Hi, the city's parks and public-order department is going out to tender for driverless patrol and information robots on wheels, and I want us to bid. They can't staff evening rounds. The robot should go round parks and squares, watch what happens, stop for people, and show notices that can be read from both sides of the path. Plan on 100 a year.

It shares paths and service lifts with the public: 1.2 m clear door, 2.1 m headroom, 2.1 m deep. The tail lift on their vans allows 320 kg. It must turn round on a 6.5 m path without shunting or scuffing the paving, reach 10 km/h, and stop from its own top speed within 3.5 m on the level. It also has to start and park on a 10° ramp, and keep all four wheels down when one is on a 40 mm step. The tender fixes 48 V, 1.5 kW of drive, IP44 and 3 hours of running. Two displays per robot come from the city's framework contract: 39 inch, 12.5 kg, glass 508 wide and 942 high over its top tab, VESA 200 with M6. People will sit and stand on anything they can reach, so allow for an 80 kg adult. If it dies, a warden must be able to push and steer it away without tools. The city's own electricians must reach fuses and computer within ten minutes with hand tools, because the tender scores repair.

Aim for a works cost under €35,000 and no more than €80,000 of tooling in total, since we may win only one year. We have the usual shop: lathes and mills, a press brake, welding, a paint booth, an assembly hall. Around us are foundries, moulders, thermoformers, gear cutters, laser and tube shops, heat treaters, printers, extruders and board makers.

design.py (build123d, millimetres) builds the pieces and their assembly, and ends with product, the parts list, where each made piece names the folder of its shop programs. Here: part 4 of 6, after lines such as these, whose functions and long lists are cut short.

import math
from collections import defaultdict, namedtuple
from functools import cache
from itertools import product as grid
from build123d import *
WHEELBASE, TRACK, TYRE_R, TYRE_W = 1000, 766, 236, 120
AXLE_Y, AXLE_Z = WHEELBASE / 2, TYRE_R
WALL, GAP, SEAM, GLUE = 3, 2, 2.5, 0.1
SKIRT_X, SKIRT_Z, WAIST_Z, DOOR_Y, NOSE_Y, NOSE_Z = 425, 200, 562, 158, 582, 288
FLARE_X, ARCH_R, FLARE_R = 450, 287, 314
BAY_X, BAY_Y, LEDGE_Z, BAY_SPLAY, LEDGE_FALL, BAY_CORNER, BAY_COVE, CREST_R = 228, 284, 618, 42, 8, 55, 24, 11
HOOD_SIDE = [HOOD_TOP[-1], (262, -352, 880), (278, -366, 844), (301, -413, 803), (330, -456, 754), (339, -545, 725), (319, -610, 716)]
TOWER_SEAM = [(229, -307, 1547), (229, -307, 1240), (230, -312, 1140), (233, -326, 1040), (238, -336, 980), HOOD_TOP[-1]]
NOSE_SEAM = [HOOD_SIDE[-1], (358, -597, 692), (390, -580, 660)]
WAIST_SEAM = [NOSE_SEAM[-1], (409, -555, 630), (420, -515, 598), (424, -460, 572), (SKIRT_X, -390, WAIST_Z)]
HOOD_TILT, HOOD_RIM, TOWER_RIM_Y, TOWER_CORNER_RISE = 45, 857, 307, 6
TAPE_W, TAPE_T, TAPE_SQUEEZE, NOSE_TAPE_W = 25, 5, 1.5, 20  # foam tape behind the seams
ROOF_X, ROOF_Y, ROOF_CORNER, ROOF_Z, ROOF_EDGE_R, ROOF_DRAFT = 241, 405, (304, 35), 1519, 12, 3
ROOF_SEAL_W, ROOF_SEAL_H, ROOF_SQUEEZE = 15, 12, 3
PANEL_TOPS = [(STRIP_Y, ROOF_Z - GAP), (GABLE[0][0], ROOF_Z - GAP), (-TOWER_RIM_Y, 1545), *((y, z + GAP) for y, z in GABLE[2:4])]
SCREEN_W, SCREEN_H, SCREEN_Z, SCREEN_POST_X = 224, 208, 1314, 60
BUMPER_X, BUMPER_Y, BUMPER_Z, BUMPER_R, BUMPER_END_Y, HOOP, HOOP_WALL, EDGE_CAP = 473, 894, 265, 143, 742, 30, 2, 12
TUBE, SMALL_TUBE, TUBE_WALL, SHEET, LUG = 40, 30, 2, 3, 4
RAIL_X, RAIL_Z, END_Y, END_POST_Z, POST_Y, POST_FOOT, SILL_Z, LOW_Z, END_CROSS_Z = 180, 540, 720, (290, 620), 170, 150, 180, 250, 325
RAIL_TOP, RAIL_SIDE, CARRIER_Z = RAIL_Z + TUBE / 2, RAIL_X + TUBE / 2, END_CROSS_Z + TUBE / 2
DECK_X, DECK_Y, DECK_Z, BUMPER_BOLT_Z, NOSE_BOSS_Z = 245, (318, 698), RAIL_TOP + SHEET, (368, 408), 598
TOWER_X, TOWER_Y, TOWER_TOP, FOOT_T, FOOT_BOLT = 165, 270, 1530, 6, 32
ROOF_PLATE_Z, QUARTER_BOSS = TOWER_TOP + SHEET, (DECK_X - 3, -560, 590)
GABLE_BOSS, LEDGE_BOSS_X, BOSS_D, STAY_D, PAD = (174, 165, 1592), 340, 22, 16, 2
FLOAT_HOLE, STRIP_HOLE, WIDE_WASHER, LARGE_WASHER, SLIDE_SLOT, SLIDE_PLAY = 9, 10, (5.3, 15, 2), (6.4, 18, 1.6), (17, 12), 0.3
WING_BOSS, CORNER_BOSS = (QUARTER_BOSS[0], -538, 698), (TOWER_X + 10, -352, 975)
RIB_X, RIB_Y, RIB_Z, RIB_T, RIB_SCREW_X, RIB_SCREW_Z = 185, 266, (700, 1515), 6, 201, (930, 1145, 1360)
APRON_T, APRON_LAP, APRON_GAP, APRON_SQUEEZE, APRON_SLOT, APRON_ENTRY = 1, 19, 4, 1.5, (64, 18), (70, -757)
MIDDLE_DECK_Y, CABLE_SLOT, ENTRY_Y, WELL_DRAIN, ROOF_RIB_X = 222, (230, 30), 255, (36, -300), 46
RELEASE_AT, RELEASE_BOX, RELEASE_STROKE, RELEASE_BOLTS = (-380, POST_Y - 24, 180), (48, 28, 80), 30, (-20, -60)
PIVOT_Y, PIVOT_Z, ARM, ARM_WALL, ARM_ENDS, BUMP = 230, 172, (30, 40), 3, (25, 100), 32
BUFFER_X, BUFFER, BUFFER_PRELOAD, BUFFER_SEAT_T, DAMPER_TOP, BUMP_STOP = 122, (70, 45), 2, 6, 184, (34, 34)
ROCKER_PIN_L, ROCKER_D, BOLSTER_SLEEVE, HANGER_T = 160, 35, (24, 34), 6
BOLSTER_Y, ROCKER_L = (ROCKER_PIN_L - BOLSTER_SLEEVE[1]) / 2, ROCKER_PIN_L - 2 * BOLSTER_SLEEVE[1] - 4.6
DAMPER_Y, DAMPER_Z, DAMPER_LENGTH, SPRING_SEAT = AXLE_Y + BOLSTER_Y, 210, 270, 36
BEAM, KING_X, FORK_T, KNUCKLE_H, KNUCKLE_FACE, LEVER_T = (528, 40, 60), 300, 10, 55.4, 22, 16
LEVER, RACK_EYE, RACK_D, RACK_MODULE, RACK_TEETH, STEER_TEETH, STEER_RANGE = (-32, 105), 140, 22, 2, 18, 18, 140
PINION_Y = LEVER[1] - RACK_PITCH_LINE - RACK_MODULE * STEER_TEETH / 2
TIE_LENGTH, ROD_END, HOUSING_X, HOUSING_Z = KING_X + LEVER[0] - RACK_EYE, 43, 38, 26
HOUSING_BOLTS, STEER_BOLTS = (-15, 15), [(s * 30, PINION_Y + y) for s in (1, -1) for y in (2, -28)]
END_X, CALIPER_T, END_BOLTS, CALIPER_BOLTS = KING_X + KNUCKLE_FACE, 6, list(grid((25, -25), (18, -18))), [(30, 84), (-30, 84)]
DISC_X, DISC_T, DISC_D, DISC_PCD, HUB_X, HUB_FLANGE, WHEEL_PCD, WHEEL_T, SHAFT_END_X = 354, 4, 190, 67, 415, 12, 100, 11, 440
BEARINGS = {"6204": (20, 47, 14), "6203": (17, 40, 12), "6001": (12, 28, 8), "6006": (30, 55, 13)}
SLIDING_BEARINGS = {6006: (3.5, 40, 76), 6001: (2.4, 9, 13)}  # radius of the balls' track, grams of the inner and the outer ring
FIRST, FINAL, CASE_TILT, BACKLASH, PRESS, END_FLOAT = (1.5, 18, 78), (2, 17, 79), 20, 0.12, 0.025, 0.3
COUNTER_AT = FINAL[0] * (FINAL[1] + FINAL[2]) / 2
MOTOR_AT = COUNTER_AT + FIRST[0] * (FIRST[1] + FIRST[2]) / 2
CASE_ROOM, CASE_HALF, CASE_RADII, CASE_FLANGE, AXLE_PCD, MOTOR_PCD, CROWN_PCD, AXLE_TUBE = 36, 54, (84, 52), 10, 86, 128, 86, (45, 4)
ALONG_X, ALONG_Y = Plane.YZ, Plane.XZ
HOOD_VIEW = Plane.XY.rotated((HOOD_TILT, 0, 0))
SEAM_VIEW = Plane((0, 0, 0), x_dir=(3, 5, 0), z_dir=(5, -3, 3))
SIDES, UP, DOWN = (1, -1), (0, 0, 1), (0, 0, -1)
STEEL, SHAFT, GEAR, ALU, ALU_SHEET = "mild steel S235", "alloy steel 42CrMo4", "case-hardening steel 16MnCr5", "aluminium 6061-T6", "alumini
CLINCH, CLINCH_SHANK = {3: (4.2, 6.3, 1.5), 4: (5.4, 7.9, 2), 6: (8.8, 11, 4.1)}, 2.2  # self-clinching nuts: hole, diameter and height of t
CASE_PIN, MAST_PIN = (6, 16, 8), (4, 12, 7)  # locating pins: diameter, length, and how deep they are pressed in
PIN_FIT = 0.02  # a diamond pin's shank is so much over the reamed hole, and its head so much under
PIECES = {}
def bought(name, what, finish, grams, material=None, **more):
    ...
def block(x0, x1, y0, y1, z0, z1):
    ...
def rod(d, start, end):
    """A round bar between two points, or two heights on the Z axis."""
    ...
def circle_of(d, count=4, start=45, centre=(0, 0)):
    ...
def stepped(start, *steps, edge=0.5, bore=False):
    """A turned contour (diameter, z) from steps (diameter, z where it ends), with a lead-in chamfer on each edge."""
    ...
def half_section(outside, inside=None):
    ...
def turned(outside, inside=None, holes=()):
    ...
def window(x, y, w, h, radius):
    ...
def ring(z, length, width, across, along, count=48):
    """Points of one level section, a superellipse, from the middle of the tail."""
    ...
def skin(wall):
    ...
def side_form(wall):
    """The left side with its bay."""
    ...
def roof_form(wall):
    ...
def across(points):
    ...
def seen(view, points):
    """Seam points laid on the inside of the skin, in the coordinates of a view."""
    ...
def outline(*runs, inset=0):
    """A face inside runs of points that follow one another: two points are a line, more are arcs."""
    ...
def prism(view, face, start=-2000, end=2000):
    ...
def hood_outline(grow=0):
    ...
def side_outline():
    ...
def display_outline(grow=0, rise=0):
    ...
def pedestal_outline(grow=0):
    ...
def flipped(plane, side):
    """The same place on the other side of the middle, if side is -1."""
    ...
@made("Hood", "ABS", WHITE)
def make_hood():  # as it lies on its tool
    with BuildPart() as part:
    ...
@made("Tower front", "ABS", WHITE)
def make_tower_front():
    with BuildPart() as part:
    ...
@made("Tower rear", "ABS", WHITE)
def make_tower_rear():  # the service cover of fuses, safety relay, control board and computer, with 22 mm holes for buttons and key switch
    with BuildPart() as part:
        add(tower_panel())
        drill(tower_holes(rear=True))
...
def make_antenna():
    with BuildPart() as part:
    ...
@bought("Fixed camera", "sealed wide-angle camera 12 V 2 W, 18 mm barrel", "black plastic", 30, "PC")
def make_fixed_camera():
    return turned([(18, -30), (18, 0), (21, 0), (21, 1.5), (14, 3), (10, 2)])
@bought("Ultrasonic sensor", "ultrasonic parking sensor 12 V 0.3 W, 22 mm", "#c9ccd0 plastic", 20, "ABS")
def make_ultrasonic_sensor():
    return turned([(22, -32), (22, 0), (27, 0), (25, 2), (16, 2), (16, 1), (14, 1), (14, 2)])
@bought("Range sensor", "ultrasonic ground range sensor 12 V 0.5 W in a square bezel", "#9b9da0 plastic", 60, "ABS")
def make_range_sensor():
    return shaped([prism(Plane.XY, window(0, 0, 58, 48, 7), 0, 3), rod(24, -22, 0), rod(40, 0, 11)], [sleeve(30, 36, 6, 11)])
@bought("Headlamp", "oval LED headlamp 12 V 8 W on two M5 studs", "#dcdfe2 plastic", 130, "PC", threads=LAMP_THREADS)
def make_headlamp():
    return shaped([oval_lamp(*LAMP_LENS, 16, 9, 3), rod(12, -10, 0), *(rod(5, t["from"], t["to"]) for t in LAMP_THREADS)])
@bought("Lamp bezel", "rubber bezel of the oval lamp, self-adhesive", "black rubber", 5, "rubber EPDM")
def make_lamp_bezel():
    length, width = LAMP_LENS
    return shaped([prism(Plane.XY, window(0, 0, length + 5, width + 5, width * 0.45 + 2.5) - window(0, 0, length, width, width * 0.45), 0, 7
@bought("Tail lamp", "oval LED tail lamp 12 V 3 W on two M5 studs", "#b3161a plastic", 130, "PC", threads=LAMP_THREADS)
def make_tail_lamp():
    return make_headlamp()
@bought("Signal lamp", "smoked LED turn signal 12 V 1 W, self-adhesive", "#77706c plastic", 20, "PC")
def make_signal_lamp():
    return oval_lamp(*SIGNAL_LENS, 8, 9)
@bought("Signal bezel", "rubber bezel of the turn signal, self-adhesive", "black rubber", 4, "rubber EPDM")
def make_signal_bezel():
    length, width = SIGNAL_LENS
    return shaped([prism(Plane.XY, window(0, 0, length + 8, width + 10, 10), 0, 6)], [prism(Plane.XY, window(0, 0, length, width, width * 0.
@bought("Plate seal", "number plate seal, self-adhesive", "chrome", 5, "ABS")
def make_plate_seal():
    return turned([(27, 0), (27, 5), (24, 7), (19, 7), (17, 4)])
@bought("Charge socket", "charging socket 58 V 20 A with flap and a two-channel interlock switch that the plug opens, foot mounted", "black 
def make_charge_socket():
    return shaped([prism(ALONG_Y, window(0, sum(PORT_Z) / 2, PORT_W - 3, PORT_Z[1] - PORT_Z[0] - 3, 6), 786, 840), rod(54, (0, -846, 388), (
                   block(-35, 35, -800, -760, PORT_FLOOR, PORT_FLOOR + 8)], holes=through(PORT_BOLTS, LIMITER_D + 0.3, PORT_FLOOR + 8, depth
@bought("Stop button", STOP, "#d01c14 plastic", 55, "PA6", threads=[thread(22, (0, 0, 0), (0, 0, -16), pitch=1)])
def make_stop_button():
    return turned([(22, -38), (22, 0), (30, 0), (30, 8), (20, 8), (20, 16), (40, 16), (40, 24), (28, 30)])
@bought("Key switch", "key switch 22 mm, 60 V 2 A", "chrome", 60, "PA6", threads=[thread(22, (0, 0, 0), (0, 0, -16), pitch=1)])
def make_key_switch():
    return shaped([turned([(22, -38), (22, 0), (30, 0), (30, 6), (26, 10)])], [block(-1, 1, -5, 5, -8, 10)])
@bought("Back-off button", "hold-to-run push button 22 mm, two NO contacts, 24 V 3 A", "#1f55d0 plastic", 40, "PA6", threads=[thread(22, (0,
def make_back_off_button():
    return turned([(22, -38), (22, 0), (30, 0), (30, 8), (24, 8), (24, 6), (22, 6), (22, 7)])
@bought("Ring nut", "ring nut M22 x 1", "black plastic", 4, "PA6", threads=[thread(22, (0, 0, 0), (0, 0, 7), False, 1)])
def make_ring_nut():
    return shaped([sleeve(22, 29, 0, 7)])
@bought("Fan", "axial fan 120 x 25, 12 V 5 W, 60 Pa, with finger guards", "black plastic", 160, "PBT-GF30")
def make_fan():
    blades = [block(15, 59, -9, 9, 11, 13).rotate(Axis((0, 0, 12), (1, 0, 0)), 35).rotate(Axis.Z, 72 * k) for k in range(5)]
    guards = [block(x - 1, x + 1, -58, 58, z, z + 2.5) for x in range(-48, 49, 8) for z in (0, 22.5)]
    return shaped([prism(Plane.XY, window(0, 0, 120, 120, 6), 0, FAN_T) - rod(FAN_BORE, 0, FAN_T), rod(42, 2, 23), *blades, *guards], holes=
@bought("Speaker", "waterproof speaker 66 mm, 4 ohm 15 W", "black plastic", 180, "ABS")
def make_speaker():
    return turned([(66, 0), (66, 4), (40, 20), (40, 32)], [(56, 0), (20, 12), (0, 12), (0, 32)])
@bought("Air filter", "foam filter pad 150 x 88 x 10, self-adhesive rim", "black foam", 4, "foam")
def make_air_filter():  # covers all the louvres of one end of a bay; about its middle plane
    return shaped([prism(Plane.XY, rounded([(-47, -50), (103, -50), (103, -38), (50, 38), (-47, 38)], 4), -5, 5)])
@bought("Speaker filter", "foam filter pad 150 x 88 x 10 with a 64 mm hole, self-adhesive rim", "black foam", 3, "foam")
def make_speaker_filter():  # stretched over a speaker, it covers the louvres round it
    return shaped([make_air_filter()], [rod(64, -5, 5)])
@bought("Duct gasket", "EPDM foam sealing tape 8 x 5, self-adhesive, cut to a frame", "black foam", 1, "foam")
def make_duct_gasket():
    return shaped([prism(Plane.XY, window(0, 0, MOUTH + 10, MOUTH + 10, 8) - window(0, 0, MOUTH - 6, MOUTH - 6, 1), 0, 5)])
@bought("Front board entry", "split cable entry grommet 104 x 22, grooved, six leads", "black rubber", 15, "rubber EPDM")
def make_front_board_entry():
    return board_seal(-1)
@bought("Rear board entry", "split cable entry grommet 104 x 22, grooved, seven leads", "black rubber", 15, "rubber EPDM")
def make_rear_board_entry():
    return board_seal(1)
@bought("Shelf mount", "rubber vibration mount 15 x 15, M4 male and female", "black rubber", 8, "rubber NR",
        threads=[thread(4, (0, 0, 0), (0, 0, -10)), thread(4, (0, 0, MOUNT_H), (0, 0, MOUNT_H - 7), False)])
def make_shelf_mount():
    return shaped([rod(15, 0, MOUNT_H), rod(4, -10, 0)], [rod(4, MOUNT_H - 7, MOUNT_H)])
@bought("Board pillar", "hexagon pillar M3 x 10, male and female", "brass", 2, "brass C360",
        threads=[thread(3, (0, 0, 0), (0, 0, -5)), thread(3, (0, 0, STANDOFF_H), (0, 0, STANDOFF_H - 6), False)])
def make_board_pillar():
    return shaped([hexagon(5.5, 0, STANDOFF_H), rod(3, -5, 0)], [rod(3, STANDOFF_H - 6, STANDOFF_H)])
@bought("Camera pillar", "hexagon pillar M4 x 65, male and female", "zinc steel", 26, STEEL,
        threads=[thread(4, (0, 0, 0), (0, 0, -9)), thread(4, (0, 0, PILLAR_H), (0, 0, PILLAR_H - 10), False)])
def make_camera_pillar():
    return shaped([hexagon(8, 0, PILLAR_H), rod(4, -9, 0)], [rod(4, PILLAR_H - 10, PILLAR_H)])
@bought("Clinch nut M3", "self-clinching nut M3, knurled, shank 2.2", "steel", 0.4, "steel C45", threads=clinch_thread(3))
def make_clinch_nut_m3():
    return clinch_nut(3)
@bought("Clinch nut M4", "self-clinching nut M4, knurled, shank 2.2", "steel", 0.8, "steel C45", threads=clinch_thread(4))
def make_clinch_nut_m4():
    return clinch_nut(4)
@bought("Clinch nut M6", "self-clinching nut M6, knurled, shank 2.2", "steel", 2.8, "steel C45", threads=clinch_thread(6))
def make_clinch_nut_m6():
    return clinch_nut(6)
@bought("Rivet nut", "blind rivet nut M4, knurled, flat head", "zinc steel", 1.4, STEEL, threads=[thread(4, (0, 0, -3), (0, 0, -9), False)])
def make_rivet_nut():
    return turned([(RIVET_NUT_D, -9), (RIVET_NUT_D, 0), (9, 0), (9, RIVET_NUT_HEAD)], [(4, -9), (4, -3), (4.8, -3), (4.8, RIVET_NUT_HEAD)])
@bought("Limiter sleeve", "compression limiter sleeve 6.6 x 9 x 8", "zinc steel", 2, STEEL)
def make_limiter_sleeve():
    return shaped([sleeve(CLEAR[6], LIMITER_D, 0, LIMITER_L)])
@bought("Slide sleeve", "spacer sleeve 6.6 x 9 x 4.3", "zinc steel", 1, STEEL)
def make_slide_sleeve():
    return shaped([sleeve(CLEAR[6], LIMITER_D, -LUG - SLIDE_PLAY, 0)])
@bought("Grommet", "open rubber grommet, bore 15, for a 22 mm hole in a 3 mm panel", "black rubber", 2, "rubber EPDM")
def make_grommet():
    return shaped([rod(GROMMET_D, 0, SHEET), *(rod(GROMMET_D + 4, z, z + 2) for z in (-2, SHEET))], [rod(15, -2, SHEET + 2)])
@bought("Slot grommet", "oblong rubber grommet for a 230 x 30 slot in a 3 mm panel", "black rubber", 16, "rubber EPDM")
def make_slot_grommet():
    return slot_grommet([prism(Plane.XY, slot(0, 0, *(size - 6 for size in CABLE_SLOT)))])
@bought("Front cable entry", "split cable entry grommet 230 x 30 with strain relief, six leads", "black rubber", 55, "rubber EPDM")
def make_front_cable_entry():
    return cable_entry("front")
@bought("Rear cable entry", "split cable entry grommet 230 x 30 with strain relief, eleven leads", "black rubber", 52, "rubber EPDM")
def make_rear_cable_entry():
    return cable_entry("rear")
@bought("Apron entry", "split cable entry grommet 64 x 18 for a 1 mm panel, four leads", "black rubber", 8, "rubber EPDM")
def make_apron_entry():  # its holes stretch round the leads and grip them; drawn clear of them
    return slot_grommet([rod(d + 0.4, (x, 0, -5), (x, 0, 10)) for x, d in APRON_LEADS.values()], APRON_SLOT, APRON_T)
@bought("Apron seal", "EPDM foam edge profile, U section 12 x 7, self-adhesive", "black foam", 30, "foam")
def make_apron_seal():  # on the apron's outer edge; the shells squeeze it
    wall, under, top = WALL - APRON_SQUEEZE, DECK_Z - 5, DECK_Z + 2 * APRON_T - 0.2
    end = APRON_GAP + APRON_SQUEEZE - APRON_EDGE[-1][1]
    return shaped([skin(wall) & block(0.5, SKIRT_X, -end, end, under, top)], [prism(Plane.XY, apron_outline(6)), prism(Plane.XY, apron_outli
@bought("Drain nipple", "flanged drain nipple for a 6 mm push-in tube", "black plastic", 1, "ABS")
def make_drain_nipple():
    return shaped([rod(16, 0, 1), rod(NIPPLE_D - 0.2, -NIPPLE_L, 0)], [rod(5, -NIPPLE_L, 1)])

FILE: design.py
@bought("Pedestal seal", "closed-cell EPDM foam tape 3.5 x 9, self-adhesive", "dark grey foam", 4, "foam")
def make_pedestal_seal():  # the roof's edge squeezes it to the width of the seam
    band = prism(Plane.XY, pedestal_outline(SEAM + 1), PEDESTAL_FOOT) & roof_form(0).translate((0, 0, -0.5))
    return shaped([band], [roof_form(0).translate((0, 0, -9.5)), pedestal_form(0)])


@bought("Hood seal", "EPDM foam edge profile, L section 12 x 7, self-adhesive", "dark grey foam", 25, "foam")
def make_hood_seal():  # stuck under the hood's edge; the neighbours squeeze its lip in the seam
    top, inside, under = (HOOD_VIEW.to_local_coords(skin(wall)).translate((0, 0, -sunk)) for wall, sunk in ((0, 1), (WALL, 0), (WALL, 5)))
    return shaped([top & prism(Plane.XY, hood_outline(3.2) - hood_outline(-9), HOOD_RIM - 20)], [under, prism(Plane.XY, hood_outline(), HOOD_RIM - 20) - inside])


@cache
def behind_seams():
    """The layer of the foam tape, which reaches into the shells as far as they squeeze it."""
    return shaped([skin(WALL - TAPE_SQUEEZE)], [skin(WALL - TAPE_SQUEEZE + TAPE_T)])


def along_side_seam(width):
    """A band along the front edge of the left side panel, from the roof to the waist."""
    points = seen(SEAM_VIEW, TOWER_SEAM + HOOD_SIDE[1:] + NOSE_SEAM[1:] + WAIST_SEAM[1:])
    with BuildLine() as seam:
        Line(*points[:2])
        for k in range(1, len(points) - 1, 2):
            ThreePointArc(*points[k:k + 3])
    return prism(SEAM_VIEW, Face(seam.wire().offset_2d(width / 2)), 600, 1200)


def under_roof(rise):
    """The room from the aprons up to so far above the underside of the roof's seal."""
    half = [(PANEL_TOPS[0][0], DECK_Z + APRON_T + rise - ROOF_SQUEEZE), *PANEL_TOPS[:-1]]
    corners = across(half) + half
    return prism(ALONG_X, outline(*zip(corners, corners[1:]), [corners[-1], PANEL_TOPS[-1], corners[0]], inset=ROOF_SQUEEZE - rise))


SIDE_SEAL = "closed-cell EPDM foam tape 25 x 5, self-adhesive along one edge"
NOSE_SEAL = "closed-cell EPDM foam tape 20 x 5, self-adhesive along one edge"


@bought("Side seal left", SIDE_SEAL, "light grey foam", 25, "foam")
def make_side_seal_left():  # stuck behind the side panel's edge; tower, nose and quarter panel squeeze its free half, which is pared for hood seal and corner boss
    panel = prism(ALONG_X, side_outline(), BAY_X - 20) - side_form(WALL)
    boss = rod(BOSS_D - 2 * TAPE_SQUEEZE, CORNER_BOSS, (SKIRT_X, *CORNER_BOSS[1:]))
    with BuildPart() as part:
        add(along_side_seam(TAPE_W))
        add(under_roof(TAPE_SQUEEZE), mode=Mode.INTERSECT)
        add(behind_seams(), mode=Mode.INTERSECT)
        for cutter in (panel, prism(HOOD_VIEW, hood_outline(GAP), HOOD_RIM - 40), boss):
            add(cutter, mode=Mode.SUBTRACT)
    return part.part


@bought("Side seal right", SIDE_SEAL, "light grey foam", 25, "foam")
def make_side_seal_right():
    with BuildPart() as part:
        mirror(make_side_seal_left(), Plane.YZ)
    return part.part


@bought("Nose seal left", NOSE_SEAL, "dark grey foam", 1, "foam")
def make_nose_seal_left():  # stuck behind the nose's edge, from the apron up to the side seal; the quarter panel squeezes its free half
    seam = GAP / 2 - NOSE_Y
    with BuildPart() as part:
        add(block(380, SKIRT_X, seam - NOSE_TAPE_W / 2, seam + NOSE_TAPE_W / 2, DECK_Z + APRON_T, WAIST_SEAM[0][2]))
        add(along_side_seam(TAPE_W - 2 * TAPE_SQUEEZE), mode=Mode.SUBTRACT)
        add(behind_seams(), mode=Mode.INTERSECT)
        add(block(370, FLARE_X, -NOSE_Y - NOSE_TAPE_W, -NOSE_Y, WAIST_Z, 700) - skin(WALL), mode=Mode.SUBTRACT)
    return part.solids().sort_by(Axis.Z)[0]


@bought("Nose seal right", NOSE_SEAL, "dark grey foam", 1, "foam")
def make_nose_seal_right():
    with BuildPart() as part:
        mirror(make_nose_seal_left(), Plane.YZ)
    return part.part


@bought("Roof seal", "closed-cell EPDM foam strip 15 x 12, self-adhesive, joined to a ring", "light grey foam", 60, "foam")
def make_roof_seal():  # stuck inside the roof's rim, and pared over the gables to clear the ducts; the four panels' top edges press into it
    rim = section(roof_form(WALL), Plane.XY.offset(ROOF_Z)).face().outer_wire()
    with BuildPart() as part:
        add(roof_form(WALL))
        add(under_roof(ROOF_SEAL_H), mode=Mode.INTERSECT)
        add([under_roof(0), prism(Plane.XY, Face(rim.offset_2d(-ROOF_SEAL_W)), -50, 250)], mode=Mode.SUBTRACT)
    return part.part


@bought("Display gasket", "EPDM foam sealing tape 8 x 5, self-adhesive", "black foam", 16, "foam")
def make_display_gasket():  # round the glass, behind the side panel
    return shaped([prism(ALONG_X, display_outline(8) - display_outline(), BAY_X - WALL - 3.5, BAY_X - WALL + 1.5)])


@bought("Screen gasket", "EPDM foam sealing tape 6 x 5, self-adhesive", "black foam", 4, "foam")
def make_screen_gasket():  # round the front screen, behind the tower's front
    band = prism(ALONG_Y, window(0, SCREEN_Z, SCREEN_W + 12, SCREEN_H + 12, 18) - window(0, SCREEN_Z, SCREEN_W, SCREEN_H, 12), 350, 420)
    return shaped([band & skin(WALL).translate((0, -1.5, 0))], [skin(WALL).translate((0, 3.5, 0))])


@bought("Wide washer", "thick washer DIN 7349, 5.3 x 15 x 2", "black zinc steel", 2.4, STEEL)
def make_wide_washer():
    return shaped([sleeve(*WIDE_WASHER[:2], 0, WIDE_WASHER[2])])


@bought("Large washer", "large washer ISO 7093, 6.4 x 18 x 1.6", "black zinc steel", 2.8, STEEL)
def make_large_washer():
    return shaped([sleeve(*LARGE_WASHER[:2], 0, LARGE_WASHER[2])])


@bought("Shell washer", "EPDM washer 5.5 x 16 x 2, self-adhesive", "black rubber", 0.5, "rubber EPDM")
def make_shell_washer():
    return shaped([sleeve(5.5, 16, 0, PAD)])


@bought("Lidar gasket", "EPDM foot gasket of the roof lidar, 88 x 100 x 2", "black rubber", 4, "rubber EPDM")
def make_lidar_gasket():
    return shaped([sleeve(SEAT_D, 100, 0, PAD)])


def screw_cap(face, taper):
    """It grips the wide washer under a screw, and is prised off with a fingernail."""
    with BuildPart() as part:
        extrude(face, 5.8, taper=taper)
        fillet(part.edges().group_by(Axis.Z)[-1], 2.5)
        add([rod(10.5, 0, 5), rod(WIDE_WASHER[1] - 0.3, 0, WIDE_WASHER[2] + 0.3)], mode=Mode.SUBTRACT)
    return part.part


@bought("Screw cover", "square push-on screw cover 28 x 28 for a 15 mm washer", "#ddd5b6 rubber", 2, "rubber EPDM")
def make_screw_cover():
    return screw_cap(window(0, 0, 29, 29, 8), 30)


@bought("Roof cap", "round push-on screw cap 19 mm for a 15 mm washer", "#35cfa0 rubber", 1, "rubber EPDM")
def make_roof_cap():
    return screw_cap(Face(Wire.make_circle(9.5)), 15)


# ======== Standard parts

SCREWS = {"Cap screw": "ISO4762", "Button screw": "ISO7380", "Tapping screw": "TAPPING"}
HEAD_D, KEY_AF, NUT_AF = {3: 5.5, 4: 7, 5: 8.5, 6: 10, 8: 13, 10: 16, 12: 18}, {3: 2.5, 4: 3, 4.2: 2.5, 5: 4, 6: 5, 8: 6, 10: 8, 12: 10}, {5: 8, 8: 13, 10: 16, 12: 18, 16: 24}
BUTTON_HEAD = {4.2: (8, 3.4), 5: (9.5, 2.75), 6: (10.5, 3.3)}
LOCK_NUT_H = {5: (4.7, 6.2), 8: (6.8, 9.2), 10: (8.4, 11.4), 12: (10.8, 14.4), 16: (14.8, 19.6)}
WASHERS = {6: (6.4, 12, 1.6), 10: (10.5, 20, 2), 12: (13, 24, 2.5), 16: (17, 30, 3)}


def hexagon(flats, start, end):
    return Solid.extrude(Face(Wire.make_polygon([(x, y, start) for x, y in circle_of(flats / math.cos(math.pi / 6), 6, 0)])), (0, 0, end - start))


def make_cap_screw(d, length):
    return shaped([turned([(d * 0.85, -length), (d, d * 0.08 - length), (d, 0), (HEAD_D[d], 0), (HEAD_D[d], 0.9 * d), (0.9 * HEAD_D[d], d)])], [hexagon(KEY_AF[d], 0.45 * d, d)])


def make_button_screw(d, length):
    head, height = BUTTON_HEAD[d]
    return shaped([turned([(d * 0.8, -length), (d, 0.6 - length), (d, 0), (head, 0), (head, 0.15 * height), (0.85 * head, 0.55 * height), (0.5 * head, height)])], [hexagon(KEY_AF[d] - 1, 0.4 * height, height)])


def make_tapping_screw(d, length):
    return make_button_screw(d, length)


def make_lock_nut(d):
    return shaped([hexagon(NUT_AF[d], 0, LOCK_NUT_H[d][0]), rod(0.9 * NUT_AF[d], 0, LOCK_NUT_H[d][1])], [rod(d, 0, 30)])


def make_thin_nut(d):
    return shaped([hexagon(NUT_AF[d], 0, d / 2)], [rod(d, 0, d)])


def make_washer(d):
    return shaped([sleeve(*WASHERS[d][:2], 0, WASHERS[d][2])])


def make_insert(d, length):
    return shaped([sleeve(d, d + 1, -length, 0)])


def make_dowel(d, length):
    return turned(stepped(0, (d, length), edge=0.6))


def diamond_pin(d, length, shank):
    """Its head is a sliding fit, is relieved along X, toward the round dowel, and bears on two lands only."""
    with BuildPart() as part:
        revolve(half_section(stepped(0, (d + PIN_FIT, shank), (d - PIN_FIT, length), edge=0.6)), Axis.Z)
        with BuildSketch(Plane.XY.offset(shank)):
            Circle(d)
            Polygon((0.35 * d, 0), (0, 0.8 * d), (-0.35 * d, 0), (0, -0.8 * d), align=None, mode=Mode.SUBTRACT)
        extrude(amount=length - shank, mode=Mode.SUBTRACT)
    return part.part


@bought("Diamond pin 6x16", "diamond locating pin 6 x 16, shank p6 x 8, hardened and ground", "steel", 3, "bearing steel 100Cr6")
def make_diamond_pin_6x16():
    return diamond_pin(*CASE_PIN)


@bought("Diamond pin 4x12", "diamond locating pin 4 x 12, shank p6 x 7, hardened and ground", "steel", 1, "bearing steel 100Cr6")
def make_diamond_pin_4x12():
    return diamond_pin(*MAST_PIN)


def ball_track(number, play=0):
    bore, outside, width = BEARINGS[str(number)]
    return [Solid.make_torus((bore + outside) / 4, SLIDING_BEARINGS[number][0] + play, Plane((0, 0, width / 2)))] if number in SLIDING_BEARINGS else []


def make_inner_ring(number):
    bore, outside, width = BEARINGS[str(number)]
    return shaped([sleeve(bore, round(bore + 0.32 * (outside - bore), 1), 0, width), *ball_track(number)])


def make_outer_ring(number):
    bore, outside, width = BEARINGS[str(number)]
    return shaped([sleeve(round(bore + 0.32 * (outside - bore), 1) + 0.1, outside, 0, width)], ball_track(number, 0.05))


# ======== Where each copy goes, on which body, joined to what, and in which order

PLACES, BODIES, JOINS = defaultdict(list), defaultdict(list, frame=[]), []
JOINTS, LOOPS, STOPS, SPRINGS, ORDER = [], [], [], [], []
FRONT, REAR = Rot(), Rot(Z=180)
ENDS, HANDS = {"front": FRONT, "rear": REAR}, {1: "left", -1: "right"}


def at(point, z=UP, x=None):
    return Plane(point, x_dir=x, z_dir=z).location


def way_of(place, way=UP):
    return Vector([round(v, 6) for v in (place * Pos(way)).position - place.position])


def over(place, points, z=0, down=False):
    """Places at points of a face, for screws that come from above it, or from below."""
    return [place * Pos(x, y, z) * Rot(X=180 * down) for x, y in points]


def nearest(piece, place):
    """The copy of a piece that lies nearest to a place; a copy's own name stands for itself."""
    if piece not in PLACES:
        return piece
    return f"{piece}-{1 + min(range(len(PLACES[piece])), key=lambda k: (PLACES[piece][k].position - place.position).length)}"


def last(piece):
    return f"{piece}-{len(PLACES[piece])}"


def joint(name, on, place, axis=UP, kind="hinge", **more):
    JOINTS.append({"name": name, "type": kind, "on": on, "moves": name, "at": place.position, "axis": way_of(place, axis), **more})

class Bench:
    """One assembly. Places and ways are given in the frame self.place; a copy without a way comes down its own Z axis."""

    def __init__(self, name, body="frame", place=FRONT):
        self.name, self.body, self.place, self.steps = name, body, place, []

    def copy(self, piece, place, body=None, **joins):
        place = self.place * place
        others = [(nearest(other, place), kind) for kind, some in joins.items() for other in ([some] if isinstance(some, str) else some)]
        PLACES[piece].append(place)
        BODIES[body or self.body].append(last(piece))
        JOINS.extend([last(piece), other, kind] for other, kind in others)
        return last(piece)

    def step(self, copies, way, travel=60):
        self.steps.append({"put": copies, "from": way_of(self.place, way), "travel": travel})

    def onward(self, *moves):
        """Further straight moves on the last step's way out."""
        step = self.steps[-1]
        if moves:
            step["path"] = [step.pop("from").normalized() * step.pop("travel"), *(way_of(self.place, move) for move in moves)]

    def put(self, piece, places=FRONT, way=None, travel=60, body=None, **joins):
        batches = defaultdict(list)
        for place in places if isinstance(places, list) else [places]:
            batches[tuple(way or way_of(place))].append(self.copy(piece, place, body, **joins))
        for way, copies in batches.items():
            self.step(copies, way, travel)

    def standard(self, piece, size, places, finish="zinc steel", **more):
        PIECES[piece] = {"bought": size, "finish": finish}
        self.put(piece, places, **more)

    def screws(self, d, length, places, kind="Cap screw", body=None):
        size = f"{'M' * (kind != 'Tapping screw')}{d}x{length}"
        self.standard(f"{kind} {size}", f"{SCREWS[kind]} {size}", places, "black zinc steel" if kind == "Button screw" else "zinc steel", travel=length + 2, body=body)

    def inner_screw(self, d, length, place, *moves):
        """A screw that is handed in through an opening."""
        self.screws(d, length, place)
        self.onward(*moves)

    def washed_screw(self, length, place, *moves, kind="Cap screw"):
        """An M6 screw on a large washer, over a hole that leaves it play."""
        self.put("Large washer", place, travel=length + 2)
        self.onward(*moves)
        self.screws(6, length, place * Pos(Z=LARGE_WASHER[2]), kind)
        self.onward(*moves)

    def nuts(self, d, places, body=None):
        self.standard(f"Lock nut M{d}", f"ISO7040 M{d}", places, travel=d + 12, body=body)

    def washers(self, d, places, body=None):
        self.standard(f"Washer M{d}", f"ISO7089 M{d}", places, travel=d + 12, body=body)

    def bolts(self, d, length, grip, places, body=None):
        self.screws(d, length, places, body=body)
        self.nuts(d, [p * Pos(Z=-grip) * Rot(X=180) for p in places], body)

    def locating_pins(self, size, face, points, piece):
        """A round dowel at the first point of a face, and at the second a diamond pin, which takes up the scatter of their distance."""
        (d, length, shank), (first, second) = size, (Vector(point) for point in points)
        sunk = face * Pos(Z=-shank)
        self.standard(f"Dowel {d}x{length}", f"ISO2338 {d}x{length}", sunk * Pos(first), "steel", travel=15, press=piece)
        self.put(f"Diamond pin {d}x{length}", sunk * at(second, UP, first - second), travel=15, press=piece)

    def bearing(self, number, place, inner, outer, way=None):
        """inner, outer: the ring's body, and the copy that it is pressed on or into, if any."""
        rings = []
        for k, (ring, (body, *seat)) in enumerate((("Inner", inner), ("Outer", outer)), 1):
            PIECES[f"{ring} ring {number}"] = {"bought": f"BEARING {number}"}
            if number in SLIDING_BEARINGS:
                what = "ball bearing {}, {} x {} x {}".format(number, *BEARINGS[str(number)])
                bought(f"{ring} ring {number}", what, "steel", SLIDING_BEARINGS[number][k], "bearing steel 100Cr6")
            rings.append(self.copy(f"{ring} ring {number}", place, body, press=seat))
        self.step(rings, way or way_of(place), 140)

    def fit(self, group, way, travel, *moves):
        ORDER.append({"group": group.name, "steps": group.steps})
        self.step(["@" + group.name], way, travel)
        self.onward(*moves)

    def sheet(self, piece, place, holes, **joins):
        """A sheet with its self-clinching nuts, each pressed in from the side away from its screw."""
        self.put(piece, place, **joins)
        for d in CLINCH:
            seats = [place * at(Vector(h.at) + Vector(h.along) * h.depth, h.along) for h in holes if (h.kind, h.d) == ("clinch", d)]
            self.put(f"Clinch nut M{d}", seats, travel=10, press=last(piece))

    def weld_sheet(self, piece, place, holes, to, *way):
        sheet = Bench(f"{piece.lower()} {len(PLACES[piece]) + 1}", place=self.place)
        sheet.sheet(piece, place, holes, weld=to)
        self.fit(sheet, *(way or (UP, 60)))


def along_x(x, y, z, side=1):
    """A place whose Z axis points out to one side, with its Y axis up."""
    return at((x, y, z), (side, 0, 0), (0, side, 0))


def along_y(x, y, z):
    """A place whose Z axis points forward, with its Y axis up."""
    return at((x, y, z), (0, -1, 0), (1, 0, 0))


def stay_places(name):
    top = stay_sizes(name)[0]
    return [top.location, flipped(top, -1).location * Rot(Z=180)]


def lug_places(boss_foot):
    """Of the slotted lugs behind a pair of bosses."""
    x, y, z = boss_foot
    return [along_x(s * (x - (LUG + SLIDE_PLAY) / 2) - LUG / 2, y, z) for s in SIDES]


def rib_places(y):
    """Of a pair of plates as thick as a panel's rib, from y outward."""
    return [along_y(0, RIB_T / 2 + s * (y + RIB_T / 2), 0) for s in SIDES]


def weld_chassis(b):
    b.put("Rail", along_y(RAIL_X, 0, RAIL_Z), UP)
    b.put("Cross tube", [along_x(0, s * POST_Y, RAIL_Z) for s in SIDES], UP, weld="Rail")
    b.put("Rail", along_y(-RAIL_X, 0, RAIL_Z), UP, weld=["Cross tube-1", "Cross tube-2"])
    b.put("Bay post", [Pos(s * RAIL_X, t * POST_Y, (POST_FOOT + RAIL_Z - TUBE / 2) / 2) for s, t in grid(SIDES, SIDES)], DOWN, weld="Rail")
    for s in SIDES:
        b.put("Sill", along_y(s * RAIL_X, 0, SILL_Z), DOWN, weld=[nearest("Bay post", Pos(s * RAIL_X, t * POST_Y)) for t in SIDES])
    b.weld_sheet("Battery tray", Pos(Z=SILL_Z + TUBE / 2), TRAY_HOLES, ["Sill-1", "Sill-2"], UP, 6, (500, 0, 0))
    for end, b.place in ENDS.items():
        pair = lambda piece, y: [nearest(piece, b.place * Pos(s * RAIL_X, -y)) for s in SIDES]
        b.put("Cross tube", along_x(0, -POST_Y, LOW_Z), (0, -1, 0), weld=pair("Bay post", POST_Y))
        b.put("End post", [Pos(s * RAIL_X, -END_Y, END_POST_MID) for s in SIDES], (0, -1, 0), weld="Rail")
        b.put("Cross tube", [along_x(0, -END_Y, z) for z in (RAIL_Z, END_CROSS_Z)], (0, -1, 0), weld=pair("End post", END_Y))
        b.weld_sheet("Nose carrier", Pos(Z=CARRIER_Z), NOSE_CARRIER_HOLES, last("Cross tube"), (0, -1, 0), 60)
        for s in SIDES:
            b.put("Crush sleeve", [Pos(s * RAIL_X, t * FOOT_BOLT - TOWER_Y, RAIL_Z) for t in SIDES], weld="Rail")
            b.put("Crush sleeve", [along_x(s * RAIL_X, -END_Y, z, s) for z in BUMPER_BOLT_Z], weld="End post")
            b.put("Crush sleeve", along_y(s * RAIL_X, -END_Y, NOSE_BOSS_Z), weld="End post")
            b.put("Outrigger", along_x(s * (RAIL_SIDE + SKIRT_POST_X) / 2, -POST_Y, RAIL_Z, s), weld="Rail")
            upper = last("Outrigger")
            b.put("Crush sleeve", Pos(s * LEDGE_BOSS_X, -POST_Y, RAIL_Z + (TUBE - SMALL_TUBE) / 2), weld=upper)
            b.put("Ledge rib", at((0, SMALL_TUBE / 2 - POST_Y + SHEET * (s > 0), 0), (0, -s, 0), (s, 0, 0)), UP, weld=upper)
            b.put("Outrigger", along_x(s * (RAIL_SIDE + SKIRT_POST_X) / 2, -POST_Y, LOW_Z, s), weld="Bay post")
            faces = (s * RAIL_X + TUBE / 2, s * RAIL_X - TUBE / 2 - LUG)
            b.put("Pivot lug", [along_x(x, -PIVOT_Y, PIVOT_Z) for x in faces], DOWN, weld="Bay post")
            b.put("Damper lug", [along_x(x, -DAMPER_Y, DAMPER_Z + DAMPER_LENGTH) for x in faces], DOWN, weld="Rail")
            b.put("Mudguard", along_y(s * (RAIL_SIDE + GUARD_W / 2), GUARD_R - AXLE_Y, RAIL_TOP - 2 - GUARD_R), (s, 0, 0), 220, weld=["Rail", last("Outrigger")])
            b.put("Skirt post", along_x(s * SKIRT_POST_X, -SKIRT_POST_Y, 0, s), weld=[upper, last("Outrigger")])
        b.weld_sheet(f"{end.title()} deck", Pos(Z=RAIL_TOP), FRONT_DECK_HOLES if end == "front" else REAR_DECK_HOLES, ["Rail-1", "Rail-2"])
        b.put("Quarter lug", [along_x(s * (QUARTER_BOSS[0] - LUG), *QUARTER_BOSS[1:], s) for s in SIDES], UP, weld=f"{end.title()} deck")
        b.put("Wing lug", lug_places(WING_BOSS), UP, weld=f"{end.title()} deck")
        b.put("Lower hood stay", stay_places("Lower hood stay"), weld=f"{end.title()} deck")
    b.place = FRONT
    b.put("Release lug", along_y(RELEASE_AT[0], POST_Y + LUG, RELEASE_AT[2]), DOWN, weld="Outrigger")
    b.weld_sheet("Middle deck", Pos(Z=RAIL_TOP), BASE_HOLES, ["Rail-1", "Rail-2", "Front deck-1", "Rear deck-1"])


def arm_faces(side):
    """Where the plates on both sides of an arm begin."""
    return side * RAIL_X - ARM[0] / 2 - LUG, side * RAIL_X + ARM[0] / 2


def weld_arm(b, side, plates, arm="Swing arm", eye="Eye sleeve"):
    """Arm and eye on one side of an axle that lies at the front."""
    hole = TUBES[arm][-1][0]
    b.put(arm, along_y(side * RAIL_X, hole.at[2] - PIVOT_Y, PIVOT_Z), DOWN, weld=plates)
    b.put(eye, along_x(side * RAIL_X, -PIVOT_Y, PIVOT_Z, side), weld=last(arm))


def hub_set(name, piece, place):
    b = Bench(name + " hub", name, place)
    b.put(piece)
    b.put("Wheel stud", over(FRONT, circle_of(WHEEL_PCD), HUB_X - HUB_FLANGE, True), travel=37, press=last(piece))
    b.put("Brake disc", Pos(Z=DISC_X), DOWN)
    b.screws(6, 16, over(FRONT, circle_of(DISC_PCD), DISC_X, True), "Button screw")
    return b


def finish_wheel_end(b, axis, nut_body, fixed_body):
    b.washers(16, axis * Pos(Z=HUB_X), nut_body)
    b.nuts(16, axis * Pos(Z=HUB_X + WASHERS[16][2]), nut_body)
    b.put("Caliper", axis, UP, body=fixed_body)
    b.screws(8, 20, over(axis, CALIPER_BOLTS, END_X, True), body=fixed_body)


def rock_angle():
    """How far the beam can squeeze a buffer, with 600 N m, until it lies on the rounded outer edge of an arm."""
    corner = 1.5 * ARM_WALL
    x, z = RAIL_X + ARM[0] / 2 - corner, ARM[1] / 2 - corner
    return math.trunc(100 * math.degrees(math.asin((AXLE_Z - BEAM[2] / 2 - PIVOT_Z - corner) / math.hypot(x, z)) - math.atan2(z, x))) / 100


ROCKER = along_y(0, -AXLE_Y, PIVOT_Z)


def front_axle():
    b = Bench("front axle", "front swing")
    b.put("Front bolster", along_x(0, -AXLE_Y - BOLSTER_Y, PIVOT_Z))
    for s in SIDES:
        inner, outer = (along_x(x, -DAMPER_Y, DAMPER_Z) * Rot(Z=180) for x in arm_faces(s)[::s])
        b.put("Damper lug", inner, UP, weld="Front bolster")
        weld_arm(b, s, last("Damper lug"))
        b.put("Damper lug", outer, UP, weld=last("Swing arm"))
        STOPS.append({"joint": "front beam", "at": -s * rock_angle(), "between": ["Axle beam-1", last("Swing arm")]})
    b.put("Rear bolster", along_x(0, BOLSTER_Y - AXLE_Y, PIVOT_Z), UP, weld=["Swing arm-1", "Swing arm-2"])
    for s, bolster in zip(SIDES, ("Front bolster", "Rear bolster")):
        b.put("Bolster sleeve", ROCKER * Pos(Z=s * BOLSTER_Y), (0, -s, 0), weld=bolster)
    buffers = [(s * BUFFER_X, -AXLE_Y) for s in SIDES]
    b.put("Buffer seat", over(FRONT, buffers, BUFFER_Z - BUFFER_SEAT_T), weld=["Front bolster", "Rear bolster"])
    b.put("Pivot bush", [along_x(s * RAIL_X, -PIVOT_Y, PIVOT_Z, s) for s in SIDES], press="Eye sleeve")
    b.put("Roll buffer", over(FRONT, buffers, BUFFER_Z))
    b.screws(10, 16, over(FRONT, buffers, BUFFER_Z - BUFFER_SEAT_T, True))
    b.fit(front_beam(), UP, 150)
    b.put("Rocker pin", ROCKER * Pos(Z=ROCKER_PIN_L / 2), travel=190)
    b.washers(12, ROCKER * at((0, 0, -ROCKER_PIN_L / 2), DOWN))
    b.nuts(12, ROCKER * at((0, 0, -ROCKER_PIN_L / 2 - WASHERS[12][2]), DOWN))
    return b


def front_beam():
    b, middle = Bench("front beam", "front beam"), Pos(0, -AXLE_Y, AXLE_Z)
    joint("front beam", "front swing", ROCKER, range=[-rock_angle(), rock_angle()])
    b.put("Axle beam", along_x(0, -AXLE_Y, AXLE_Z))
    b.put("Crush sleeve", [along_y(x, -AXLE_Y, AXLE_Z) for x in HOUSING_BOLTS], weld="Axle beam")
    b.put("Beam cheek", [ROCKER * Rot(Y=turn) * Pos(Z=BEAM[1] / 2) for turn in (0, 180)], weld="Axle beam")
    b.put("Rocker tube", ROCKER, travel=100, weld=["Beam cheek-1", "Beam cheek-2"])
    for s in SIDES:
        b.put("Fork lug", [middle * at((s * KING_X, 0, t * BEAM[2] / 2), (0, 0, t), (s, 0, 0)) for t in SIDES], weld="Axle beam")
    b.put("Kingpin bush", [ROCKER * at((0, 0, t * ROCKER_L / 2), (0, 0, t)) for t in SIDES], press="Rocker tube")

    gear, pinion = Bench("steering gear", "front beam", middle), Pos(Y=PINION_Y) * Rot(Z=90)
    on_rack = lambda x: [at((s * x, LEVER[1], 0), (s, 0, 0), (0, -1, 0)) for s in SIDES]
    gear.put("Rack housing")
    gear.put("Rack bush", on_rack(HOUSING_X), press="Rack housing")
    gear.bearing(6001, pinion * Pos(Z=PINION_FLOOR - 8), ["steering"], ["front beam", "Rack housing"])
    gear.put("Rack", on_rack(0)[0], travel=220, body="rack")
    motor = Bench("steering motor", "front beam", middle)
    motor.step([motor.copy("Steering motor", Pos(Y=PINION_Y)), motor.copy("Steering shaft", pinion, "steering")], UP)
    motor.put("Steering pinion", pinion, DOWN, body="steering")
    gear.fit(motor, UP, 60)
    gear.screws(6, 65, over(FRONT, STEER_BOLTS, -HOUSING_Z, True))
    gear.put("Rack collar", on_rack(COLLAR_X), travel=70, body="rack")
    gear.put("Collar pin", [Pos(s * (COLLAR_X + COLLAR_PIN), LEVER[1]) for s in SIDES], DOWN, body="rack", press=["Rack", "Rack collar"])
    gear.put("Rack boot", on_rack(HOUSING_X), travel=120, crimp=["Rack bush", "Rack collar"])
    b.fit(gear, (0, 1, 0), 60)
    b.screws(8, 55, [middle * along_y(x, -BEAM[1] / 2, 0) for x in HOUSING_BOLTS])
    joint("steering", "front beam", middle * pinion, range=[-STEER_RANGE, STEER_RANGE])
    joint("rack", "front beam", middle * Pos(Y=LEVER[1]), (1, 0, 0), "slide")
    STOPS.extend({"joint": "steering", "at": s * STEER_RANGE, "between": [f"Rack collar-{k}", f"Rack bush-{k}"]} for k, s in enumerate(SIDES, 1))

    for s, hand in HANDS.items():
        knuckle, wheel, tie = f"{hand} knuckle", f"front {hand} wheel", f"{hand} tie rod"
        king, axis = middle * Pos(s * KING_X), along_x(0, -AXLE_Y, AXLE_Z, s)
        k = Bench(knuckle, knuckle)
        k.put("Knuckle", king * Rot(Y=90 - 90 * s))
        k.put("Kingpin bush", [king * at((0, 0, t * KNUCKLE_H / 2), (0, 0, t)) for t in SIDES], press="Knuckle")
        b.fit(k, (s, 0, 0), 80)
        b.put("Kingpin", king * Pos(Z=KINGPIN_L / 2), travel=110)
        b.washers(12, king * at((0, 0, -KINGPIN_L / 2), DOWN))
        b.nuts(12, king * at((0, 0, -KINGPIN_L / 2 - WASHERS[12][2]), DOWN))
        b.put("Caliper carrier", axis * Pos(Z=END_X), body=knuckle)
        b.put("Spindle", axis, body=knuckle)
        b.screws(8, 25, over(axis, END_BOLTS, SPINDLE_FACE + 10), body=knuckle)
        hub = hub_set(wheel, "Front hub", axis)
        hub.bearing(6204, Pos(Z=INNER_BEARING_X), [knuckle], [wheel, last("Front hub")], DOWN)
        hub.put("Hub spacer", Pos(Z=INNER_BEARING_X + 14), body=knuckle)
        hub.bearing(6204, Pos(Z=HUB_X - 14), [knuckle], [wheel, last("Front hub")])
        b.fit(hub, (s, 0, 0), 110)
        finish_wheel_end(b, axis, knuckle, knuckle)

        eyes = [middle * Pos(s * x, LEVER[1], LEVER_T / 2) for x in (RACK_EYE, RACK_EYE + TIE_LENGTH)]
        link = Bench(tie, tie, eyes[0] * Pos(s * TIE_LENGTH / 2, 0, WASHERS[10][2] + 7))
        link.put("Tie rod", along_x(0, 0, 0))
        for t, place, body in ((-s, eyes[0], "rack"), (s, eyes[1], knuckle)):
            link.standard("Thin nut M10", "ISO4035 M10", along_x(t * (TIE_LENGTH / 2 - ROD_END - 5), 0, 0, t))
            end = at((t * TIE_LENGTH / 2, 0, 0), UP, (-t, 0, 0))
            link.step([link.copy("Rod end", end), link.copy("Rod end ball", end, body)], (t, 0, 0))
            b.washers(10, place, body)
        b.fit(link, (0, 1, 0), 60)
        for place, body in zip(eyes, ("rack", knuckle)):
            b.standard("Lock nut M10", "ISO7040 M10", place * Pos(Z=16), way=(0, 1, 0), body=body)
            b.screws(10, 45, place * at((0, 0, -LEVER_T), DOWN), body=body)
        joint(knuckle, "front beam", king)
        joint(tie, "rack", eyes[0] * Pos(Z=9))
        joint(wheel, knuckle, middle * Pos(s * TRACK / 2), (1, 0, 0))
        LOOPS.append({"between": [tie, knuckle], "at": (eyes[1] * Pos(Z=9)).position, "axis": UP})
    return b


CASE = at((0, AXLE_Y, AXLE_Z), (1, 0, 0), Vector(0, -1, 0).rotate(Axis.X, -CASE_TILT))


def rear_axle():
    b, flip, counter = Bench("rear axle", "rear swing", CASE), Rot(X=180), Pos(COUNTER_AT)
    rotor = Pos(MOTOR_AT) * Rot(Z=180 / FIRST[1])
    b.put("Gear cover", flip)
    b.locating_pins(CASE_PIN, FRONT, CASE_DOWELS, "Gear cover")
    cage = Bench("differential", "drive", CASE)
    cage.step([cage.copy("Differential cage", FRONT), *(cage.copy("Side gear", CASE.inverse() * along_x(0, AXLE_Y, AXLE_Z, s), f"rear {hand} wheel") for s, hand in HANDS.items())], UP)
    cage.put("Final wheel", way=DOWN)
    cage.screws(8, 30, over(FRONT, circle_of(CROWN_PCD, 6), GEARS["Final wheel"][2], True))
    shaft = Bench("countershaft", "countershaft", CASE * counter)
    shaft.put("Countershaft")
    shaft.put("Wheel key", way=(1, 0, 0))
    shaft.put("Counter wheel", press="Countershaft")
    shaft.put("Counter collar")
    for turn in (FRONT, flip):
        cage.bearing(6006, turn * Pos(Z=CASE_ROOM), ["drive", "Differential cage"], ["rear swing"])
        shaft.bearing(6203, turn * Pos(Z=CASE_ROOM), ["countershaft", "Countershaft"], ["rear swing"])
    cage.fit(shaft, (1, 0, 0), 90)
    b.fit(cage, UP, 110)
    b.put("Gear case", travel=110)
    b.screws(6, 20, over(FRONT, CASE_BOLTS, -CASE_FLANGE, True))
    motor = Bench("drive motor", "rear swing", CASE)
    motor.step([motor.copy("Drive motor", Pos(MOTOR_AT) * Rot(Z=CASE_TILT)), motor.copy("Drive rotor", rotor, "drive rotor")], UP)
    motor.put("Motor pinion", rotor, DOWN, body="drive rotor")
    shaft_end = rotor * at((0, 0, PINION_END), DOWN)
    motor.put("Pinion washer", shaft_end, travel=20, body="drive rotor")
    motor.screws(4, 10, shaft_end * Pos(Z=PINION_WASHER[2]), body="drive rotor")
    b.fit(motor, UP, 50)
    b.screws(6, 20, over(FRONT, MOTOR_BOLTS, CASE_HALF + MOTOR_FLANGE))
    # Joint, flanges and through threads take anaerobic sealant, and oil goes in at the breather until it runs out of the level hole, 0.45 l; neither is drawn
    b.screws(10, 12, over(FRONT, OIL_PLUGS, -CASE_HALF, True))
    b.put("Breather", over(FRONT, [BREATHER], -CASE_HALF, True))
    for name, place in (("drive", FRONT), ("countershaft", counter), ("drive rotor", rotor)):
        joint(name, "rear swing", CASE * place)

    b.place = FRONT
    for s, hand in HANDS.items():
        wheel, axis, flange = f"rear {hand} wheel", along_x(0, AXLE_Y, AXLE_Z, s), CASE * Rot(X=90 - 90 * s)
        half = Bench(f"{hand} axle half", "rear swing")
        half.put("Axle flange", flange)
        half.put("Axle tube", axis, weld=last("Axle flange"))
        half.place = REAR
        cheeks = []
        for x in arm_faces(-s)[::-s]:
            half.put("Tube cheek", along_x(x, -AXLE_Y, AXLE_Z), (-s, 0, 0), 150, weld=last("Axle tube"))
            cheeks.append(last("Tube cheek"))
        weld_arm(half, -s, cheeks, "Trailing arm", "Trailing eye")
        half.place = FRONT
        half.put("Bearing housing", axis, weld=last("Axle tube"))
        half.put("Trailing bush", along_x(s * RAIL_X, PIVOT_Y, PIVOT_Z, s), press="Trailing eye")
        half.put("Half shaft", axis, travel=330, body=wheel)
        half.bearing(6204, axis * Pos(Z=END_X - 14), [wheel], ["rear swing", last("Bearing housing")])
        half.put("Caliper carrier", axis * Pos(Z=END_X), travel=130)
        half.screws(8, 20, over(axis, END_BOLTS, SPINDLE_FACE))
        # The seal goes in last and in view: its lip passes clear over the flats and rides up the cone onto its land
        half.put("Shaft seal", axis * Pos(Z=SEAL_SEAT[1] - SEAL_W), (-s, 0, 0), press=last("Axle flange"))
        b.standard("Dowel 8x20", "ISO2338 8x20", over(flange, AXLE_DOWELS, CASE_HALF - 10), "steel", travel=25, press="Gear case" if s > 0 else "Gear cover")
        b.fit(half, (s, 0, 0), 250)
        for place in over(flange, AXLE_BOLTS, FLANGE_X):
            b.screws(8, 25, place)
        b.put("Hub spacer", axis * Pos(Z=END_X), travel=130, body=wheel)
        b.put("Hub key", axis, way_of(axis, (1, 0, 0)), body=wheel)
        b.fit(hub_set(wheel, "Rear hub", axis), (s, 0, 0), 110)
        finish_wheel_end(b, axis, wheel, "rear swing")
        joint(wheel, "rear swing", Pos(s * TRACK / 2, AXLE_Y, AXLE_Z), (1, 0, 0))
    return b


def swing_angle(stroke):
    """How far a swing frame has risen when its dampers are shorter by stroke."""
    low, top = (Vector(DAMPER_Y - PIVOT_Y, DAMPER_Z + rise - PIVOT_Z) for rise in (0, DAMPER_LENGTH))
    spread = lambda length: math.degrees(math.acos((low.length ** 2 + top.length ** 2 - length ** 2) / (2 * low.length * top.length)))
    return math.trunc(100 * (spread(DAMPER_LENGTH) - spread(DAMPER_LENGTH - stroke))) / 100


def hang_axles(b):
    for (end, b.place), axle in zip(ENDS.items(), (front_axle, rear_axle)):
        swing = f"{end} swing"
        joint(swing, "frame", b.place * Pos(0, -PIVOT_Y, PIVOT_Z), (-1, 0, 0), range=[swing_angle(-BUMP), swing_angle(BUMP)])
        b.fit(axle(), DOWN, 350)
        b.bolts(10, 60, TUBE + 2 * LUG, [along_x(s * (RAIL_SIDE + LUG), -PIVOT_Y, PIVOT_Z, s) for s in SIDES])
        for s in SIDES:
            foot, name = Pos(s * RAIL_X, -DAMPER_Y, DAMPER_Z), f"{end} {HANDS[s if end == 'front' else -s]} damper"
            point = lambda z: (b.place * foot * Pos(Z=z)).position
            b.step([b.copy("Damper body", foot, name), *(b.copy(piece, foot, name + " rod") for piece in ("Damper rod", "Bump stop")),
                    b.copy("Damper spring", foot * Pos(Z=SPRING_SEAT), name)], (0, -1, 0), 100)
            b.bolts(10, 60, TUBE + 2 * LUG, [along_x(s * (RAIL_SIDE + LUG), -DAMPER_Y, DAMPER_Z + DAMPER_LENGTH, s)])
            b.bolts(10, 50, ARM[0] + 2 * LUG, [along_x(s * (RAIL_X + ARM[0] / 2 + LUG), -DAMPER_Y, DAMPER_Z, s)], swing)
            joint(name + " rod", "frame", b.place * foot * Pos(Z=DAMPER_LENGTH), (1, 0, 0))
            joint(name, name + " rod", b.place * foot * Pos(Z=DAMPER_LENGTH / 2), UP, "slide")
            LOOPS.append({"between": [name, swing], "at": point(0), "axis": (1, 0, 0)})
            SPRINGS.append({"copy": last("Damper spring"), "from": [name, point(SPRING_SEAT)], "to": [name + " rod", point(DAMPER_LENGTH - SPRING_SEAT)]})
        STOPS.extend({"joint": swing, "at": swing_angle(s * BUMP), "between": [last("Damper rod"), last("Damper body")]} for s in SIDES)
    b.place = FRONT
    for (end, y), (s, hand) in grid((("front", -AXLE_Y), ("rear", AXLE_Y)), HANDS.items()):
        name, axis = f"{end} {hand} wheel", along_x(0, y, AXLE_Z, s)
        wheel = Bench(name, name, axis * Pos(Z=TRACK / 2))
        wheel.step([wheel.copy("Wheel", FRONT), wheel.copy("Tyre", FRONT)], UP)
        b.fit(wheel, (s, 0, 0), 150)
        b.put("Wheel nut M12", over(axis, circle_of(WHEEL_PCD), HUB_X + WHEEL_T), body=name)
        b.put("Hub cap", axis * Pos(Z=(TRACK + RIM_W) / 2 + 7), body=name, snap=last("Wheel"))


def fit_units(b, deck, place):
    for name, (length, width, _, x, y) in UNITS[deck].items():
        b.put(name.partition("-")[0], place * Pos(x, y))
        b.screws(4, 10, over(place * Pos(x, y), unit_feet(length, width), 3))


def fit_board(b, board):
    b.put("Board pillar", over(board, BOARD_HOLES))
    b.put("Control board", board * Pos(Z=STANDOFF_H))
    b.screws(3, 6, over(board, BOARD_HOLES, STANDOFF_H + BOARD_T))
    b.put("Board cover", board)
    b.screws(4, 10, over(board, COVER_FEET, 3))
    for end, s in zip(ENDS, (-1, 1)):
        b.put(f"{end.title()} board entry", board * Pos(Y=s * (COVER[1] - COVER_WALL) / 2), (0, s, 0), 20, snap="Board cover")


def fit_aprons(b):
    deck = Pos(Z=DECK_Z)
    for hand, b.place in zip(HANDS.values(), ENDS.values()):
        apron = Bench(f"{hand} apron", place=b.place)
        apron.put("Apron", deck)
        apron.put("Apron entry", over(deck, [APRON_ENTRY, *lengthwise([APRON_ENTRY])]), travel=20, snap=last("Apron"))
        apron.put("Apron seal", way=(1, 0, 0), travel=450, glue=last("Apron"))
        b.fit(apron, UP, END_POST_Z[1] - DECK_Z + 6, (450, 0, 0))
        b.screws(4, 8, over(deck, APRON_SCREWS + lengthwise(APRON_SCREWS) + EAR_SCREWS, APRON_T))
        b.put("Post plug", [Pos(RAIL_X, s * END_Y, END_POST_Z[1]) for s in SIDES], travel=20, press="End post")
    b.place = FRONT


def fit_power(b):
    floor, deck = Pos(Z=SILL_Z + TUBE / 2 + SHEET), Pos(Z=DECK_Z)
    b.put("Battery", floor, (1, 0, 0), BATTERY_DRAW - 30)
    b.onward((0, 0, 30), (500, 0, 0))
    b.put("Knob screw", over(floor, BATTERY_BOLTS, 3), travel=14)
    b.put("Service plug", floor, (1, 0, 0), press="Battery")
    for name, turn in (("front", FRONT), ("rear", REAR), ("base", FRONT)):
        fit_units(b, name, turn * deck)
    actuator, master = deck * Pos(BRAKE_X, ACTUATOR_Y), deck * Pos(BRAKE_X, MASTER_Y)
    b.step([b.copy("Brake actuator", actuator), b.copy("Brake rod", actuator, "brake")], UP)
    b.screws(6, 16, over(actuator, BRAKE_FEET, 6))
    b.step([b.copy("Master cylinder", master), b.copy("Master piston", master, "brake"), b.copy("Push rod", actuator, "brake")], (0, 1, 0), 30)
    b.screws(6, 16, over(master, BRAKE_FEET, 6))
    b.bolts(8, 30, CLEVIS_HOLE.depth, [actuator * along_x(*CLEVIS_HOLE.at)], "brake")
    joint("brake", "frame", actuator * Pos(Z=BRAKE_AXIS), (0, 1, 0), "slide", range=[0, BRAKE_STROKE])
    release = along_x(*RELEASE_AT, -1)
    b.step([b.copy("Release housing", release), b.copy("Release handle", release, "release")], DOWN)
    b.screws(6, 12, [release * at(Vector(h.at) - Vector(LUG, 0), (-1, 0, 0)) for h in RELEASE_HOLES])
    joint("release", "frame", release, kind="slide", range=[0, RELEASE_STROKE], holds_by=["Release handle-1", "Release housing-1"])
    STOPS.extend({"joint": "release", "at": end, "between": ["Release handle-1", "Release housing-1"]} for end in (0, RELEASE_STROKE))
    for end, b.place in ENDS.items():
        b.put(f"{end.title()} cable entry", Pos(0, -ENTRY_Y, RAIL_TOP) * b.place, travel=20, snap=f"{end.title()} deck")
        b.put("Drain nipple", over(FRONT, DECK_DRAINS[end], RAIL_TOP, True), glue=f"{end.title()} deck")
        bumper = Bench(f"{end} bumper", place=b.place)
        bumper.put("Bumper plate", Pos(Z=BUMPER_PLATE_Z))
        bumper.put("Bumper hoop", Pos(Z=BUMPER_Z), weld=last("Bumper plate"))
        bumper.put("Bumper arm", [along_x(x, 0, 0) for x in (RAIL_SIDE, -RAIL_SIDE - BUMPER_T)], UP, weld=[last("Bumper plate"), last("Bumper hoop")])
        bumper.put("Hoop plug", [at((s * (BUMPER_X - HOOP / 2), -BUMPER_END_Y, BUMPER_Z), (0, 1, 0), UP) for s in SIDES], travel=20, press=last("Bumper hoop"))
        bumper.put("Hoop grommet", at((0, HOOP - BUMPER_Y, BUMPER_Z), (0, 1, 0)), travel=20, snap=last("Bumper hoop"))
        bumper.put("Safety edge", Pos(Z=BUMPER_Z), glue=last("Bumper hoop"))
        b.fit(bumper, DOWN, 200)
        b.bolts(8, 60, TUBE + BUMPER_T, [along_x(s * (RAIL_SIDE + BUMPER_T), -END_Y, z, s) for s in SIDES for z in BUMPER_BOLT_Z])
    b.place = FRONT
